**Hand-over after customer visit: sealed 12 V step-down converter**

The customer fits out trucks, work machines and boats that have 24 V batteries. They need 12 V for radios, cameras and lamps, so they want a small sealed DC-DC step-down converter to screw to a panel and forget. It won't be repaired, only replaced. They and their dealers would take 100,000 a year. It's a cheap product, and price decides the order.

**Electrical**
- Input 15 to 40 V DC. Output 12 V within 0.3 V at the lead ends, at 5 A continuous.
- At least 90% efficient at full load over the whole input range.
- Swapped input leads must do no harm.
- Their alternators limit a load dump to 58 V. The output may drop out during one, but must come back.
- It must also recover by itself from an overload, a short or overheating. Nobody can reach a reset.

**Fitting**
- At most 65 x 27 x 23 mm without leads, and 55 g with them.
- Existing panels have two M3 holes 54 mm apart, used with pan-head screws and 9 mm washers. Panels are often plastic, so don't count on them for cooling.
- Flying leads, input at one end and output at the other, at least 120 mm long. Their splices take 0.5 mm² flexible conductor.

**Duty and surroundings**
- Full load in still air at 40 °C. It must work from -20 to 60 °C, and less current above 40 °C is accepted.
- Splashing water, dirt and constant vibration.
- Fitters pull on things: 100 N on the body, straight off the panel, and 20 N on any lead.

**Our side**
We have board assembly, coil winding, dispensing, ovens and electrical test in house. Our regular suppliers cover castings, mouldings, sheet metal, profiles, machined parts, seals, plating, cable, magnetics and printed goods.

---

**Sixty watts without a heatsink**

The output is 12 V x 5 A = 60 W. A linear regulator would burn (40 - 12) x 5 = 140 W at the top input, so the converter must switch. The 90% target allows 6.7 W of loss, but a body this small in still air at 40 °C can't shed that much. I aim for about 3 W.

That rules out a diode as the lower switch. At 40 V it conducts 70% of the time, and 0.5 V x 5 A x 0.7 = 1.75 W. A 13 milliohm MOSFET loses 5² x 0.013 x 0.7 = 0.23 W. I choose a synchronous buck converter at 250 kHz. A higher frequency would shrink the choke's ripple but add switching loss.

**Resin instead of a gasket**

A gasketed box keeps water out, but leaves the parts in air, which carries heat badly and doesn't support them against vibration. Resin does both jobs if it conducts. Suppose all 3 W crosses the 3.3 mm between board and roof, spread over the 40 x 19.6 mm between the rails. Resin at 1 W/mK then drops 13 K, and plain epoxy at 0.2 W/mK drops 63 K. So the potting is mineral-filled black epoxy.

**A channel that is filled from below**

A die-cast box could carry its own ears, but the lead holes in its end walls lie across the mould's pull and need slides. A closed extruded tube is simple, but it is filled from an open end, so its last cap goes on after the pour, with leads through it and no resin bond.

I take an extruded channel, open underneath, with a moulded cap at each end. Both caps are on before the pour, and the resin bonds to them. The channel is 41 mm long with 1 mm walls. Its 16.6 mm opening leaves two lips that rest on the panel.

The case is 6063-T6 aluminium, clear anodised. Its section is about 73 mm², so it weighs 8 g. The same section in steel would weigh 24 g and take the unit from 48 g to about 64 g, over the limit.

**Chips up, tall parts down**

If everything sat on the face toward the roof, the 10 mm cans would keep the tops of the 1.2 mm chips at least 8.8 mm from it. So the surface parts face the roof, and the cans, choke and leads hang below. The MOSFETs then have 2.1 mm of resin to the roof. The tallest surface part, the surge clamp, keeps 0.8 mm.

The FR4 board is 40 x 21.2 x 1.6 mm and slides into 2 mm slots between rails in the case walls. It must enter from the end, because both the board and the 17.8 mm wound choke are wider than the opening. The resin stops 3.5 mm above the underside, which leaves 0.9 mm over the cans and 1.9 mm over the choke.

**The choke is also the funnel**

The core is a pressed iron-silicon-aluminium powder ring, 15.2 x 8.5 x 6 mm, with 16 turns of 1.2 mm wire in one layer. I estimate 14 µH at 5 A. Ripple at 40 V is 28 x 0.3 / (14 µH x 250 kHz) = 2.4 A, so the peak is 6.2 A.

With the unit on its roof, the space between board and roof could trap air over the hottest parts. The winding leaves a 5.9 mm eye, and a 3 mm hole in the board lies behind it. Resin goes in there and drives the air out through four 2.5 mm holes near the board's corners. A pressboard washer, 0.5 mm thick, keeps the winding off the board's copper.

**Surviving a truck's supply**

The clamp rests at 58 V and holds spikes to 94 V, so the switches and input capacitors are 100 V types; 60 V parts would fail. A MOSFET in the return stays open if the leads are swapped. Above about 42 V a lock-out stops the converter until the voltage falls. The controller limits current and retries, and a thermistor on the upper switch's copper stops it when hot. A 7 A fuse is meant to clear a failure inside, but is rated for only 32 V.

**Ears that come straight out of the mould**

The two caps are alike, moulded in PBT with 30% glass fibre. Each has a forked ear with a 4.2 mm slot, open at the tip. A closed hole would lie across the pull and need a slide at this volume.

On a 100 N pull each ear takes 50 N. With a lever of 4.8 mm from screw to plate, and a root 16 x 1.9 mm, the stress is 240 / 9.6 = 25 MPa, with no help counted from the gussets. ABS yields near 40 MPa when cool, but the caps can reach 99 °C, where it softens. The glass-filled PBT still bears about 60 MPa there, so I accept its higher price.

The washer bears on about 26 mm². At 0.2 Nm an M3 screw pulls about 330 N, which makes 13 MPa. At 1 Nm it would be about 63 MPa and crush the hot ear, so the instructions state 0.2 Nm.

**Leads that seal their own holes**

Each lead is 1.72 mm across and passes a 1.65 mm hole, which holds back the liquid resin. Inside, it bends up to its pad, so the cured resin takes a pull before the solder does. The free length is about 140 mm.

**Order of assembly**

1. Wind the choke. Populate the board, glue on the washer and choke, solder the tails and leads, and test.
2. Slide the board into the case.
3. Thread each pair of leads through a cap, then glue and press the caps home. Crush ribs hold them while the glue sets.
4. Lay the unit on its roof, pour under vacuum, and cure below 70 °C.
5. Burn in, test again, and stick the polyester label on the roof.

**Check against the brief**

- Size: met, 59 x 24 x 20.5 mm with the label, of 65 x 27 x 23 mm.
- Mass: met, 44 g plus 4 g of leads, of 55 g.
- Screws: a tight fit, to be tested on real panels. With the unit centred, the washers clear the gussets and the plates by 0.3 mm and just reach the edge of the cove at the ear's root. The slots allow more play than that, so the instructions say to centre the unit.
- Leads: length met, about 140 mm against at least 120 mm; conductor met, 0.5 mm². The 20 N pull is to be tested.
- Input range and output: to be tested. I estimate 11.84 to 12.13 V at the lead ends at 5 A.
- Efficiency: to be tested. An estimated 3 W lost at 40 V gives 95%.
- Full load at 40 °C: to be tested. I estimate a 51 K rise of the case at 40 V, and 131 °C in the hottest MOSFET, of 150 °C allowed.
- -20 to 60 °C: to be tested, with less load above 40 °C.
- Swapped leads, 58 V load dump and self-recovery: provided for, to be tested.
- Splash and vibration: to be tested, also on ears that have crept under the washers.
- 100 N pull: to be tested, on the warm ear and the glued joint. By calculation the hot ear sees 25 MPa of about 60 MPa, but the notch at its root and the bending when the screw draws it down are still to be added. If they take up the margin, the ear must be thicker.
- Price at 100,000 a year: not costed.

**Weak spots still open**

- At 40 V and full load in air of 40 °C the case reaches about 91 °C, too hot to touch and close to where ABS softens. In hotter air I estimate up to 99 °C in the caps before the thermistor cuts out. Hence the glass-filled PBT. The bare aluminium burns at a brief touch, so the label carries a hot-surface sign, and the instructions have the unit fitted out of reach. The customer must still agree to that, or the case needs a guard. The hot lips also rest on panels that are often plastic: the customer must name the plastics, and soft ones call for insulating feet, not drawn yet.
- An unsuppressed load dump destroys the unit: the clamp shorts and a fuse must open, for which the inner one isn't rated.
- The inner fuse breaks 300 A at only 32 V, so the installer must still fit a 7.5 A fuse. The instructions ask for one rated 58 V or more, as common blade fuses also stop at 32 V. Unless the customer agrees to fit it, the inner fuse must give way to one rated 58 V or more.
- At the clamp's full current, one resistor in the lock-out sees 55 V against its 40 V rating, for under 1 ms. Its maker must confirm that pulse, or two in series must share it.

design.py (build123d, millimetres) builds the pieces and their assembly, and ends with product, the parts list, where each made piece names the folder of its shop programs. Its other words: bodies: what moves as one, the first standing still; joins: how the copies of a body hold; cables: drawn only; order: each copy with the way it comes from, and how far; stands: false if it is held, hung or bolted down; mounted: what a wall, door or bench holds; in_place: wound, tied or threaded where it sits; yearly: how many are made in a year; spec: the ratings, loads, sizes and flows of such a product; tools: tool points with their payload; unit: two parts of one bought reducer or screw; harnesses: wires and cables with their ends, holds and runs, cut to length.

FILE: design.py
"""Potted step-down converter, 15-40 V to 12 V, 5 A: the input leads leave at -x, the output leads at +x."""
from math import radians, tan

from build123d import *

LENGTH, WIDTH, HEIGHT = 59, 24, 20.4
VOLTS_IN, VOLTS_OUT, AMPS = 24, 12, 5
SWITCH_HZ = 250000

# Case: an extruded channel, open underneath
CASE_L, WALL, OPENING = 41, 1, 16.6
ROOF_R, FOOT_R, EDGE_R = 2, 0.7, 0.4
RIBS, RIB_W, RIB_H, RIB_PITCH, RIB_Z = 4, 2.3, 0.2, 4.3, 9.7
BODY_W = WIDTH - 2 * RIB_H
ROOM_W, ROOM_H = BODY_W - 2 * WALL, HEIGHT - 2 * WALL
RAIL_OUT, SLOT = 1, 2  # rails that guide the board

# End cap
PLATE_T, BLEND, DRAFT = 1.7, 0.3, 1
EAR_L = (LENGTH - CASE_L) / 2 - PLATE_T
EAR_T, EAR_ROOT, EAR_TIP, EAR_R, EAR_DRAFT = 1.9, 16, 12.6, 1.8, 0.5
FORK_D, FORK_MOUTH, FORK_X = 4.2, 4.8, 3  # open slot for an M3 pan head (ISO 7045) on a 9 mm washer (ISO 7093); two stand 54 apart, at 0.2 Nm
GUSSET_Y, GUSSET_T, GUSSET_L, GUSSET_TOP = 5.2, 1, 4, 4.5  # one from each prong up to its collar
LEAD_Y, LEAD_Z, LEAD_HOLE = 6.2, 8, 1.65
LEAD_PLACES = [(y, LEAD_Z) for y in (-LEAD_Y, LEAD_Y)]
COLLAR_D, COLLAR_H, COLLAR_RIM, COLLAR_DISH = 8, 2.1, 0.6, 0.4
CORE_D, CORE_DEPTH, LEAD_IN = 5.2, 2, 0.6  # collars cored from behind, with a funnel for the lead
SPIGOT_L, SPIGOT_T, GLUE_GAP = 2.6, 1.1, 0.15  # its length and thickness, and the glue gap
CRUSH_D, CRUSH_L, CRUSH = 0.9, 2, 0.05  # ribs that centre the spigot and hold it while the glue sets
CRUSH_Y, CRUSH_Z = 9.3, (4, 11)

# Board, chips toward the roof
BOARD_L, BOARD_W, BOARD_T, BOARD_R, BOARD_Z = 40, 21.2, 1.6, 1, 14.5
SLOT_Z = BOARD_Z + BOARD_T - SLOT / 2
LEAD_X, PAD_HOLE = 14.5, 1.15
CAN_D, CAN_H, CAN_PITCH, CAN_HOLE = 8, 10, 3.5, 0.8
JOINT_D, JOINT_H = 2.2, 1.3  # a clipped, soldered lead
# Resin is fed through the choke's eye and the hole behind it, and drives the air over the chips out at the four corners
FILL_D, FILL_AT, VENT_D, VENT_X, VENT_Y = 3, (-1.4, -0.2), 2.5, 17.7, 7.3
FLOW_HOLES = [(FILL_AT, FILL_D), *[((x, y), VENT_D) for x in (-VENT_X, VENT_X) for y in (-VENT_Y, VENT_Y)]]
# Surface parts by package: the room that one takes with its solder, and each part's x, y and turn
PACKAGES = {
    "VQFN-20": ((4.2, 5.2, 1.2), {"U1": (3.2, -4, 90)}),
    "VSON-8": ((3.8, 3.6, 1.2), {"Q2": (2.9, 2.9, 180), "Q3": (2.9, 7.3, 0), "Q4": (-11.1, 6.9, 180)}),
    "F2410": ((7, 3.3, 2.4), {"F1": (-9.2, -7.2, 0)}),
    "SMB": ((7, 4, 2.5), {"D1": (-10.8, -1.2, 90)}),
    "SOD-323": ((2.8, 1.5, 1.2), {"D2": (-4.3, -4.2, -90), "D3": (-6.9, 8.5, 0)}),
    "SOT-323": ((2.8, 2.3, 1.2), {"Q1": (-4, -7.7, 90)}),
    "C1206": ((4.2, 1.9, 1.7), {"C2": (-2, 5.1, 90), "C3": (-4.45, 5.1, 90), "C8": (-6.9, 5.1, 90), "C13": (-17.6, 0, 90),
                                "C9": (11.5, 2, 90), "C10": (17.6, 0, 90)}),
    "C0603": ((2.5, 1, 0.9), {"C1": (0.05, 5.1, 90), "C4": (1.95, -0.65, 180), "C5": (5, -0.65, 0), "C6": (-0.4, -4.35, -90),
                              "C7": (1.5, -8, -90), "C14": (4.7, -8, -90), "C15": (6.3, -8, -90), "C16": (7.9, -8, -90), "C17": (9.15, -3.8, 0)}),
    "R0603": ((2.5, 1, 0.6), {"R1": (-0.1, -8, -90), "R2": (10.6, -5.6, 180), "R3": (7.55, -5.6, 180), "R4": (-2, -4.35, -90), "R5": (-1.7, -8, -90),
                              "R6": (3.1, -8, -90), "R7": (9.5, -8, -90), "R8": (-9.7, 3.7, 180), "R9": (6.8, -3, -90)}),
    "PTC0805": ((3, 1.6, 1.4), {"R10": (-4.8, -0.7, -90)}),
}

# Choke, 14 uH at full load, hanging under the board
RING_OD, RING_ID, RING_H, RING_R = 15.2, 8.5, 6, 0.6
TURNS, WIRE_D, BUILD, TURN_GAP = 16, 1.2, 1.3, 0.4
TAIL_HOLE, TAIL_ANGLE = 1.45, 30
SEAT_OD, SEAT_ID, SEAT_T = 14.5, 7.5, 0.5  # insulating washer between the winding and the board's copper
TAILS = [Vector((RING_OD + BUILD) / 2, 0).rotate(Axis.Z, turn) for turn in (TAIL_ANGLE, 0)]
CHOKE_Z = BOARD_Z - SEAT_T - BUILD - RING_H / 2

POT_Z = 3.5  # the resin's face, above the underside
LABEL_L, LABEL_W, LABEL_T, LABEL_R = 31, 19.5, 0.1, 2  # rating label with a hot-surface sign, drawn without its print

# Leads of 0.5 mm2, by name: colour, net, board pad, end, side, and the way each lies from its collar to its tip
LEAD_D, STRIP_L, STRAND_D, LAY_STEPS = 1.72, 5, 0.9, 32
LEAD_BEND, INNER_L = 5.5, 10.3  # from the pad to the hollow of the collar
LEADS = {
    "Input plus": ("red", "BAT", "J1", -1, -1, [(-31, -3.5, 7), (-40, -1.6, 5), (-51, -3.7, 3), (-62, -9, 1.5), (-71, -18, 1.1), (-77, -27, 1.1),
                                                (-80, -38, 1.1), (-75, -49, 1.1), (-64, -61, 1.1), (-48, -73, 1.1), (-28, -84, 1.1)]),
    "Input minus": ("black", "RTN", "J2", -1, 1, [(-32, 6.2, 7.5), (-43, 4, 7), (-54, 0, 6), (-62, -6, 5), (-68, -13, 4.5), (-73, -24, 4),
                                                  (-73, -37, 3), (-68, -48, 2), (-57, -59, 1.2), (-44, -70, 1.1), (-25, -82, 1.1)]),
    "Output plus": ("yellow", "VOUT", "J3", 1, -1, [(30, -4.5, 8), (38, -2, 8), (50, -2, 8), (59, -6, 7), (66, -14, 6), (71, -27, 5),
                                                    (70, -43, 4), (66, -55, 3), (58, -65, 2), (45, -72, 1.2), (23, -76, 1.1)]),
    "Output minus": ("black", "GND", "J4", 1, 1, [(33, 5.5, 7.5), (42, 4.6, 6.5), (53, 2.7, 4.5), (62, -2, 2.5), (68, -11, 1.3), (71, -27, 1.1),
                                                  (70, -41, 1.1), (65, -52, 1.1), (55, -60, 1.1), (42, -63, 1.1), (19, -64, 1.1)]),
}

CAP_PLACES = [Rot(0, 0, turn) * Pos(CASE_L / 2, 0, 0) for turn in (180, 0)]


def outline():
    """The ribbed outline that case and caps share."""
    with BuildSketch() as shape:
        Rectangle(BODY_W, HEIGHT, align=(Align.CENTER, Align.MIN))
        fillet(shape.vertices().group_by(Axis.Y)[-1], ROOF_R)
        fillet(shape.vertices().group_by(Axis.Y)[0], FOOT_R)
        for side in (-1, 1):
            with Locations((side * (WIDTH - RIB_H) / 2, RIB_Z)), GridLocations(0, RIB_PITCH, 1, RIBS):
                Trapezoid(RIB_W, RIB_H, 45, rotation=-90 * side)
    return shape.sketch


def room(gap=0):
    """The inside of the case, less a gap all round."""
    with BuildSketch() as shape:
        with Locations((0, HEIGHT / 2)):
            Rectangle(ROOM_W - 2 * gap, ROOM_H - 2 * gap)
        fillet(shape.vertices().group_by(Axis.Y)[-1], ROOF_R - WALL)
        fillet(shape.vertices().group_by(Axis.Y)[0], EDGE_R)
    return shape.sketch


def make_case():
    with BuildPart() as case:
        with BuildSketch(Plane.YZ) as section:
            add(outline())
            add(room(), mode=Mode.SUBTRACT)
            Rectangle(OPENING, 4 * WALL, mode=Mode.SUBTRACT)
            with Locations((0, SLOT_Z)), GridLocations(ROOM_W, SLOT + WALL, 2, 2):
                RectangleRounded(2 * RAIL_OUT, WALL, EDGE_R)
            fillet([v for v in section.vertices() if abs(abs(v.X) - OPENING / 2) < 0.01], BLEND)
        extrude(amount=CASE_L / 2, both=True)
    return case.part


def make_ear():
    """The forked foot, from the plate's inner face outward."""
    tip, lean = PLATE_T + EAR_L, tan(radians(EAR_DRAFT)) * (EAR_L + 1)
    with BuildPart() as ear:
        with BuildSketch() as plan:
            Polygon((0, -EAR_ROOT / 2), (PLATE_T, -EAR_ROOT / 2), (tip, -EAR_TIP / 2), (tip, EAR_TIP / 2), (PLATE_T, EAR_ROOT / 2), (0, EAR_ROOT / 2), align=None)
            fillet(plan.vertices().group_by(Axis.X)[-1], EAR_R)
        extrude(amount=EAR_T)
        with BuildSketch(Plane.XZ):
            Polygon((0, 0), (PLATE_T, 0), (tip + 1, lean), (tip + 1, EAR_T - lean), (PLATE_T, EAR_T), (0, EAR_T), align=None)
        extrude(amount=EAR_ROOT, both=True, mode=Mode.INTERSECT)
        fillet([e for e in ear.edges() if e.center().X > PLATE_T + 0.1 and e.bounding_box().size.Z < 0.5], BLEND)
        with BuildSketch() as fork:  # its edges stay square, so that the washer bears right up to them
            add(plan.sketch)
            with Locations((PLATE_T + FORK_X, 0)):
                Circle(FORK_D / 2, mode=Mode.SUBTRACT)
            Polygon((PLATE_T + FORK_X, -FORK_D / 2), (tip, -FORK_MOUTH / 2), (tip, FORK_MOUTH / 2), (PLATE_T + FORK_X, FORK_D / 2), align=None, mode=Mode.SUBTRACT)
            fillet([v for v in fork.vertices() if abs(abs(v.Y) - FORK_MOUTH / 2) < 0.01], 2 * BLEND)
        extrude(amount=EAR_T, mode=Mode.INTERSECT)
        with BuildSketch(Plane.XZ):  # a cove at the root
            with Locations((PLATE_T, EAR_T)):
                Rectangle(2 * BLEND, 2 * BLEND)
            with Locations((PLATE_T + BLEND, EAR_T + BLEND)):
                Circle(BLEND, mode=Mode.SUBTRACT)
        extrude(amount=EAR_ROOT / 2 - 2 * BLEND, both=True)
    return ear.part


def make_gussets():
    """Two webs that tie the prongs to the collars."""
    with BuildPart() as gussets:
        with BuildSketch(Plane.YZ.offset(PLATE_T)), Locations((0, EAR_T / 2)), GridLocations(2 * GUSSET_Y, 0, 2, 1):
            Rectangle(GUSSET_T, GUSSET_TOP, align=(Align.CENTER, Align.MIN))
        extrude(amount=GUSSET_L, taper=DRAFT)
        with BuildSketch(Plane.XZ), Locations((PLATE_T, 0)):
            Polygon((0, 0), (GUSSET_L, 0), (GUSSET_L, EAR_T), (COLLAR_H - 2 * BLEND, GUSSET_TOP), (0, GUSSET_TOP), align=None)
        extrude(amount=WIDTH, both=True, mode=Mode.INTERSECT)
    return gussets.part


def make_spigot():
    """The lip that enters the case, with its crush ribs."""
    inset = CRUSH_D / 2 - CRUSH
    with BuildPart() as spigot:
        with BuildSketch(Plane.YZ):
            add(room(GLUE_GAP))
            add(room(GLUE_GAP + SPIGOT_T), mode=Mode.SUBTRACT)
            with Locations((0, SLOT_Z)):  # the spigot is broken for the rails and the board
                Rectangle(WIDTH, SLOT + 2 * WALL + 4 * GLUE_GAP, mode=Mode.SUBTRACT)
        extrude(amount=-SPIGOT_L, taper=DRAFT)
        chamfer(spigot.edges().group_by(Axis.X)[0], BLEND)
        with BuildSketch(Plane.YZ):
            with Locations((0, HEIGHT / 2)), GridLocations(2 * CRUSH_Y, ROOM_H - 2 * inset, 2, 2):
                Circle(CRUSH_D / 2)
            with Locations([(0, z) for z in CRUSH_Z]), GridLocations(ROOM_W - 2 * inset, 0, 2, 1):
                Circle(CRUSH_D / 2)
        ribs = extrude(amount=-CRUSH_L, mode=Mode.PRIVATE)
        add([rib.chamfer(BLEND, None, rib.edges().group_by(Axis.X)[0]) for rib in ribs.solids()])
    return spigot.part


def circles(part, x, d):
    """The round edges of diameter d that lie at x."""
    return [e for e in part.edges().filter_by(GeomType.CIRCLE) if abs(e.arc_center.X - x) < 0.01 and abs(2 * e.radius - d) < 0.2]


def collar_cores():
    """The hollows behind a cap's two collars, which the resin fills."""
    with BuildPart() as cores:
        with BuildSketch(Plane.YZ), Locations(LEAD_PLACES):
            Circle(CORE_D / 2)
        extrude(amount=CORE_DEPTH, taper=DRAFT)
        fillet(circles(cores, CORE_DEPTH, CORE_D), 2 * BLEND)
        with BuildSketch(Plane.YZ.offset(CORE_DEPTH)), Locations(LEAD_PLACES):
            Circle(LEAD_HOLE / 2 + LEAD_IN)
        extrude(amount=LEAD_IN, taper=45)
    return cores.part


def make_end_cap():
    face = PLATE_T + COLLAR_H
    with BuildPart() as cap:
        with BuildSketch(Plane.YZ):
            add(outline())
        extrude(amount=PLATE_T, taper=DRAFT)
        chamfer(cap.faces().sort_by(Axis.X)[-1].edges(), RIB_H)
        add(make_ear())
        with BuildSketch(Plane.YZ.offset(PLATE_T)), Locations(LEAD_PLACES):
            Circle(COLLAR_D / 2)
        extrude(amount=COLLAR_H, taper=DRAFT)
        fillet(circles(cap, PLATE_T, COLLAR_D) + circles(cap, face, COLLAR_D), BLEND)
        with BuildSketch(Plane.YZ.offset(face)), Locations(LEAD_PLACES):
            Circle(COLLAR_D / 2 - COLLAR_RIM)
        extrude(amount=-COLLAR_DISH, mode=Mode.SUBTRACT)
        add(collar_cores(), mode=Mode.SUBTRACT)
        fillet(circles(cap, face - COLLAR_DISH, COLLAR_D - 2 * COLLAR_RIM), BLEND)
        with BuildSketch(Plane.YZ), Locations(LEAD_PLACES):
            Circle(LEAD_HOLE / 2)
        extrude(amount=face, mode=Mode.SUBTRACT)
        add([make_gussets(), make_spigot()])
    return cap.part


def make_board():
    with BuildPart() as board:
        with BuildSketch():
            RectangleRounded(BOARD_L, BOARD_W, BOARD_R)
            with GridLocations(2 * LEAD_X, 2 * LEAD_Y, 2, 2):
                Circle(PAD_HOLE / 2, mode=Mode.SUBTRACT)
            with GridLocations(2 * LEAD_X, CAN_PITCH, 2, 2):
                Circle(CAN_HOLE / 2, mode=Mode.SUBTRACT)
            with Locations(TAILS):
                Circle(TAIL_HOLE / 2, mode=Mode.SUBTRACT)
            for centre, d in FLOW_HOLES:
                with Locations(centre):
                    Circle(d / 2, mode=Mode.SUBTRACT)
        extrude(amount=BOARD_T)
    return board.part


def ring_section(build=0):
    """The section of the choke's ring, grown by a layer of wire."""
    with BuildSketch() as shape, Locations(((RING_OD + RING_ID) / 4, 0)):
        RectangleRounded((RING_OD - RING_ID) / 2 + 2 * build, RING_H + 2 * build, RING_R + build)
    return shape.sketch


def make_choke_core():
    with BuildPart() as core:
        with BuildSketch(Plane.XZ):
            add(ring_section())
        revolve(axis=Axis.Z)
    return core.part


def make_choke_winding():
    """One layer of turns, and the two tails."""
    with BuildPart() as winding:  # the turns are drawn as the shell that they fill
        with BuildSketch(Plane.XZ):
            add(ring_section(BUILD))
            add(ring_section(), mode=Mode.SUBTRACT)
        revolve(axis=Axis.Z)
        with BuildSketch(), Locations(TAILS):
            Circle(WIRE_D / 2)
        extrude(amount=BOARD_Z + BOARD_T + JOINT_H - CHOKE_Z)
        with PolarLocations(RING_OD / 2, 1, TAIL_ANGLE / 2):  # all turns stand apart at the rim; one gap is drawn
            Box(3 * BUILD, TURN_GAP, RING_H / 2, mode=Mode.SUBTRACT)
    return winding.part


def make_choke_washer():
    with BuildPart() as washer:
        with BuildSketch():
            Circle(SEAT_OD / 2)
            Circle(SEAT_ID / 2, mode=Mode.SUBTRACT)
        extrude(amount=SEAT_T)
    return washer.part


def board_room():
    """What the populated board keeps free of resin."""
    on_face = (Align.CENTER, Align.CENTER, Align.MIN)
    with BuildPart() as taken:
        add(make_board())
        for size, places in PACKAGES.values():
            with Locations([Pos(x, y, BOARD_T) * Rot(0, 0, turn) for x, y, turn in places.values()]):
                Box(*size, align=on_face)
        with BuildSketch(), Locations(*GridLocations(2 * LEAD_X, 2 * LEAD_Y, 2, 2), *GridLocations(2 * LEAD_X, CAN_PITCH, 2, 2), *TAILS):
            Circle(JOINT_D / 2)
        extrude(amount=BOARD_T + JOINT_H)
        with BuildSketch(), GridLocations(2 * LEAD_X, 0, 2, 1):
            Circle(CAN_D / 2)
        extrude(amount=-CAN_H - 0.1)
    return taken.part


def lead_room():
    """What one lead keeps free of resin, from its pad to the cap."""
    with BuildPart() as taken:
        with BuildLine(Plane.XZ):
            FilletPolyline((LEAD_X, BOARD_Z), (LEAD_X, LEAD_Z), (LENGTH / 2, LEAD_Z), radius=LEAD_BEND)
        with BuildSketch(Plane.XY.offset(BOARD_Z)), Locations((LEAD_X, 0)):
            Circle(LEAD_D / 2)
        sweep()
    return taken.part


def make_potting():
    with BuildPart() as resin:
        for inset, reach in ((0, CASE_L / 2 - SPIGOT_L), (GLUE_GAP + SPIGOT_T, CASE_L / 2)):
            with BuildSketch(Plane.YZ):
                add(room(inset))
                Rectangle(WIDTH, 2 * POT_Z, mode=Mode.SUBTRACT)
                with Locations((0, SLOT_Z)), GridLocations(ROOM_W, 0, 2, 1):  # the films in the slots and round the spigots are left out
                    Rectangle(2 * RAIL_OUT, SLOT + 2 * WALL, mode=Mode.SUBTRACT)
            extrude(amount=reach, both=True)
        with Locations(CAP_PLACES):
            add(collar_cores())
        with Locations((0, 0, BOARD_Z)):
            add(board_room(), mode=Mode.SUBTRACT)
        with Locations((0, 0, CHOKE_Z)):
            add([make_choke_winding(), make_choke_core()], mode=Mode.SUBTRACT)
        with Locations((0, 0, BOARD_Z - SEAT_T)):
            add(make_choke_washer(), mode=Mode.SUBTRACT)
        with PolarLocations(0, 2), GridLocations(0, 2 * LEAD_Y, 1, 2):
            add(lead_room(), mode=Mode.SUBTRACT)
    return resin.part


def make_label():
    with BuildPart() as label:
        with BuildSketch():
            RectangleRounded(LABEL_L, LABEL_W, LABEL_R)
        extrude(amount=LABEL_T)
    return label.part


def stripped(way):
    """Where a lead's insulation ends, and the direction in which its tip points."""
    heading = (Vector(way[-1]) - Vector(way[-2])).normalized()
    return Vector(way[-1]) - heading * STRIP_L, heading


def lead(name, colour, net, pad, end, side, way):
    """One lead: soldered through the board, gripped by the resin, led out through its collar, and free outside."""
    grip, mouth = [(end * (CASE_L / 2 + x), side * LEAD_Y, LEAD_Z) for x in (CORE_DEPTH / 2, PLATE_T + COLLAR_H / 2)]
    cut, heading = stripped(way)
    curve = Spline(mouth, *way[:-1], cut, tangents=((end, 0, 0), heading))
    points = [[round(v, 1) for v in curve @ (k / LAY_STEPS)] for k in range(1, LAY_STEPS)]
    return {
        "name": name, "after": "@choke",
        "ends": {"pad": {"board": "Board-1", "ref": pad, "out": [0, 0, -1]}, "tip": {"by": "open", "at": cut, "out": -heading}},
        "holds": {"resin": {"by": "Potting-1", "at": grip, "along": [end, 0, 0], "after": "Potting-1"}},
        "runs": [["pad", INNER_L, "resin"],
                 {"via": ["resin", round(curve.length + abs(mouth[0] - grip[0])), *points, "tip"], "dressed": True}],
        "wires": [[net, "pad.1", "tip.1", f"0.5 mm2 {colour}", AMPS]],
    }


def tinned_tip(way):
    """The lead's own strands, where they are stripped and tinned."""
    cut, heading = stripped(way)
    return {"d": STRAND_D, "finish": "tin", "through": [["unit", cut, heading], ["unit", way[-1], heading]]}


if __name__ == "__main__":
    end_cap = make_end_cap()
    assembly = Compound(children=[
        Location() * make_case(),  # Case-1
        *[place * end_cap for place in CAP_PLACES],  # End cap
        Pos(0, 0, BOARD_Z) * make_board(),  # Board-1
        Pos(0, 0, CHOKE_Z) * make_choke_core(),  # Choke core-1
        Pos(0, 0, CHOKE_Z) * make_choke_winding(),  # Choke winding-1
        Pos(0, 0, BOARD_Z - SEAT_T) * make_choke_washer(),  # Choke washer-1
        Location() * make_potting(),  # Potting-1
        Pos(0, 0, HEIGHT) * make_label(),  # Label-1
    ])

product = {
    "name": "Potted DC-DC step-down converter for vehicles, 15-40 V to 12 V, 5 A",
    "yearly": 100000,
    "pieces": {
        "Case": {"folder": "case", "material": "aluminium 6063-T6", "finish": "aluminium"},
        "End cap": {"folder": "end_cap", "material": "PBT GF30", "finish": "black plastic"},
        "Board": {"folder": "board", "material": "FR4"},
        "Choke core": {"folder": "choke_core", "material": "powder core iron", "finish": "black epoxy"},  # iron-silicon-aluminium powder
        "Choke winding": {"folder": "choke_winding", "material": "copper winding", "finish": "copper"},
        "Choke washer": {"folder": "choke_washer", "material": "pressboard", "finish": "#4d6b57 plastic"},
        "Potting": {"folder": "potting", "material": "cast epoxy", "finish": "black plastic"},  # mineral-filled, 1 W/mK
        "Label": {"folder": "label", "material": "polyester film", "finish": "#e9e9ec plastic"},
    },
    "bodies": {"unit": ["Case-1"]},
    "joins": [
        *[[cap, "Case-1", join] for cap in ("End cap-1", "End cap-2") for join in ("press", "glue")], ["Label-1", "Case-1", "glue"],
        ["Choke winding-1", "Choke core-1", "linked"], ["Choke winding-1", "Board-1", "solder"],
        ["Choke washer-1", "Board-1", "glue"], ["Choke washer-1", "Choke winding-1", "glue"],
        *[["Potting-1", copy, "glue"] for copy in ("Case-1", "End cap-1", "End cap-2", "Board-1", "Choke winding-1")],
    ],
    "harnesses": [lead(name, *data) for name, data in LEADS.items()],
    "cables": [tinned_tip(way) for *_, way in LEADS.values()],
    "order": [
        {"group": "choke", "steps": [{"put": ["Choke core-1"]}, {"put": ["Choke winding-1"], "in_place": "wound"}]},
        {"group": "circuit", "steps": [{"put": ["Board-1"]}, *[{"put": [part], "from": [0, 0, -1], "travel": 10} for part in ("Choke washer-1", "@choke")]]},
        {"put": ["Case-1"]},
        {"put": ["@circuit"], "from": [-1, 0, 0], "travel": 45},
        {"put": ["End cap-1"], "from": [-1, 0, 0], "travel": 10},  # each cap is first threaded down its two leads
        {"put": ["End cap-2"], "from": [1, 0, 0], "travel": 10},
        {"put": ["Potting-1"], "in_place": "poured"},  # under vacuum; the unit lies on its roof until the resin has cured
        {"put": ["Label-1"], "from": [0, 0, 1], "travel": 5},
    ],
    "stands": False,
    "mounted": ["End cap-1", "End cap-2"],
    "spec": {"size": [LENGTH, WIDTH, HEIGHT + LABEL_T], "grams": 44,  # without the leads, which add 4 g
             "volts": VOLTS_IN, "amps": AMPS, "hz": 0, "watts": VOLTS_OUT * AMPS, "watts_lost": 2.2,  # amps and watts are the output's; 3 W are lost at 40 V
             "cooling": "natural air",
             "use": "vehicle", "celsius": [-20, 60],  # above 40 C it gives less than its rated current
             "mates": [["End cap-1", "screw slot 4.2"], ["End cap-2", "screw slot 4.2"]],
             "swap": {"pull": [0, 0, 1], "grip": "Case-1", "release": "two screws", "live": False, "tools": True},
             "loads": [{"on": "Case-1", "newtons": 100, "way": [0, 0, 1]}]},
}
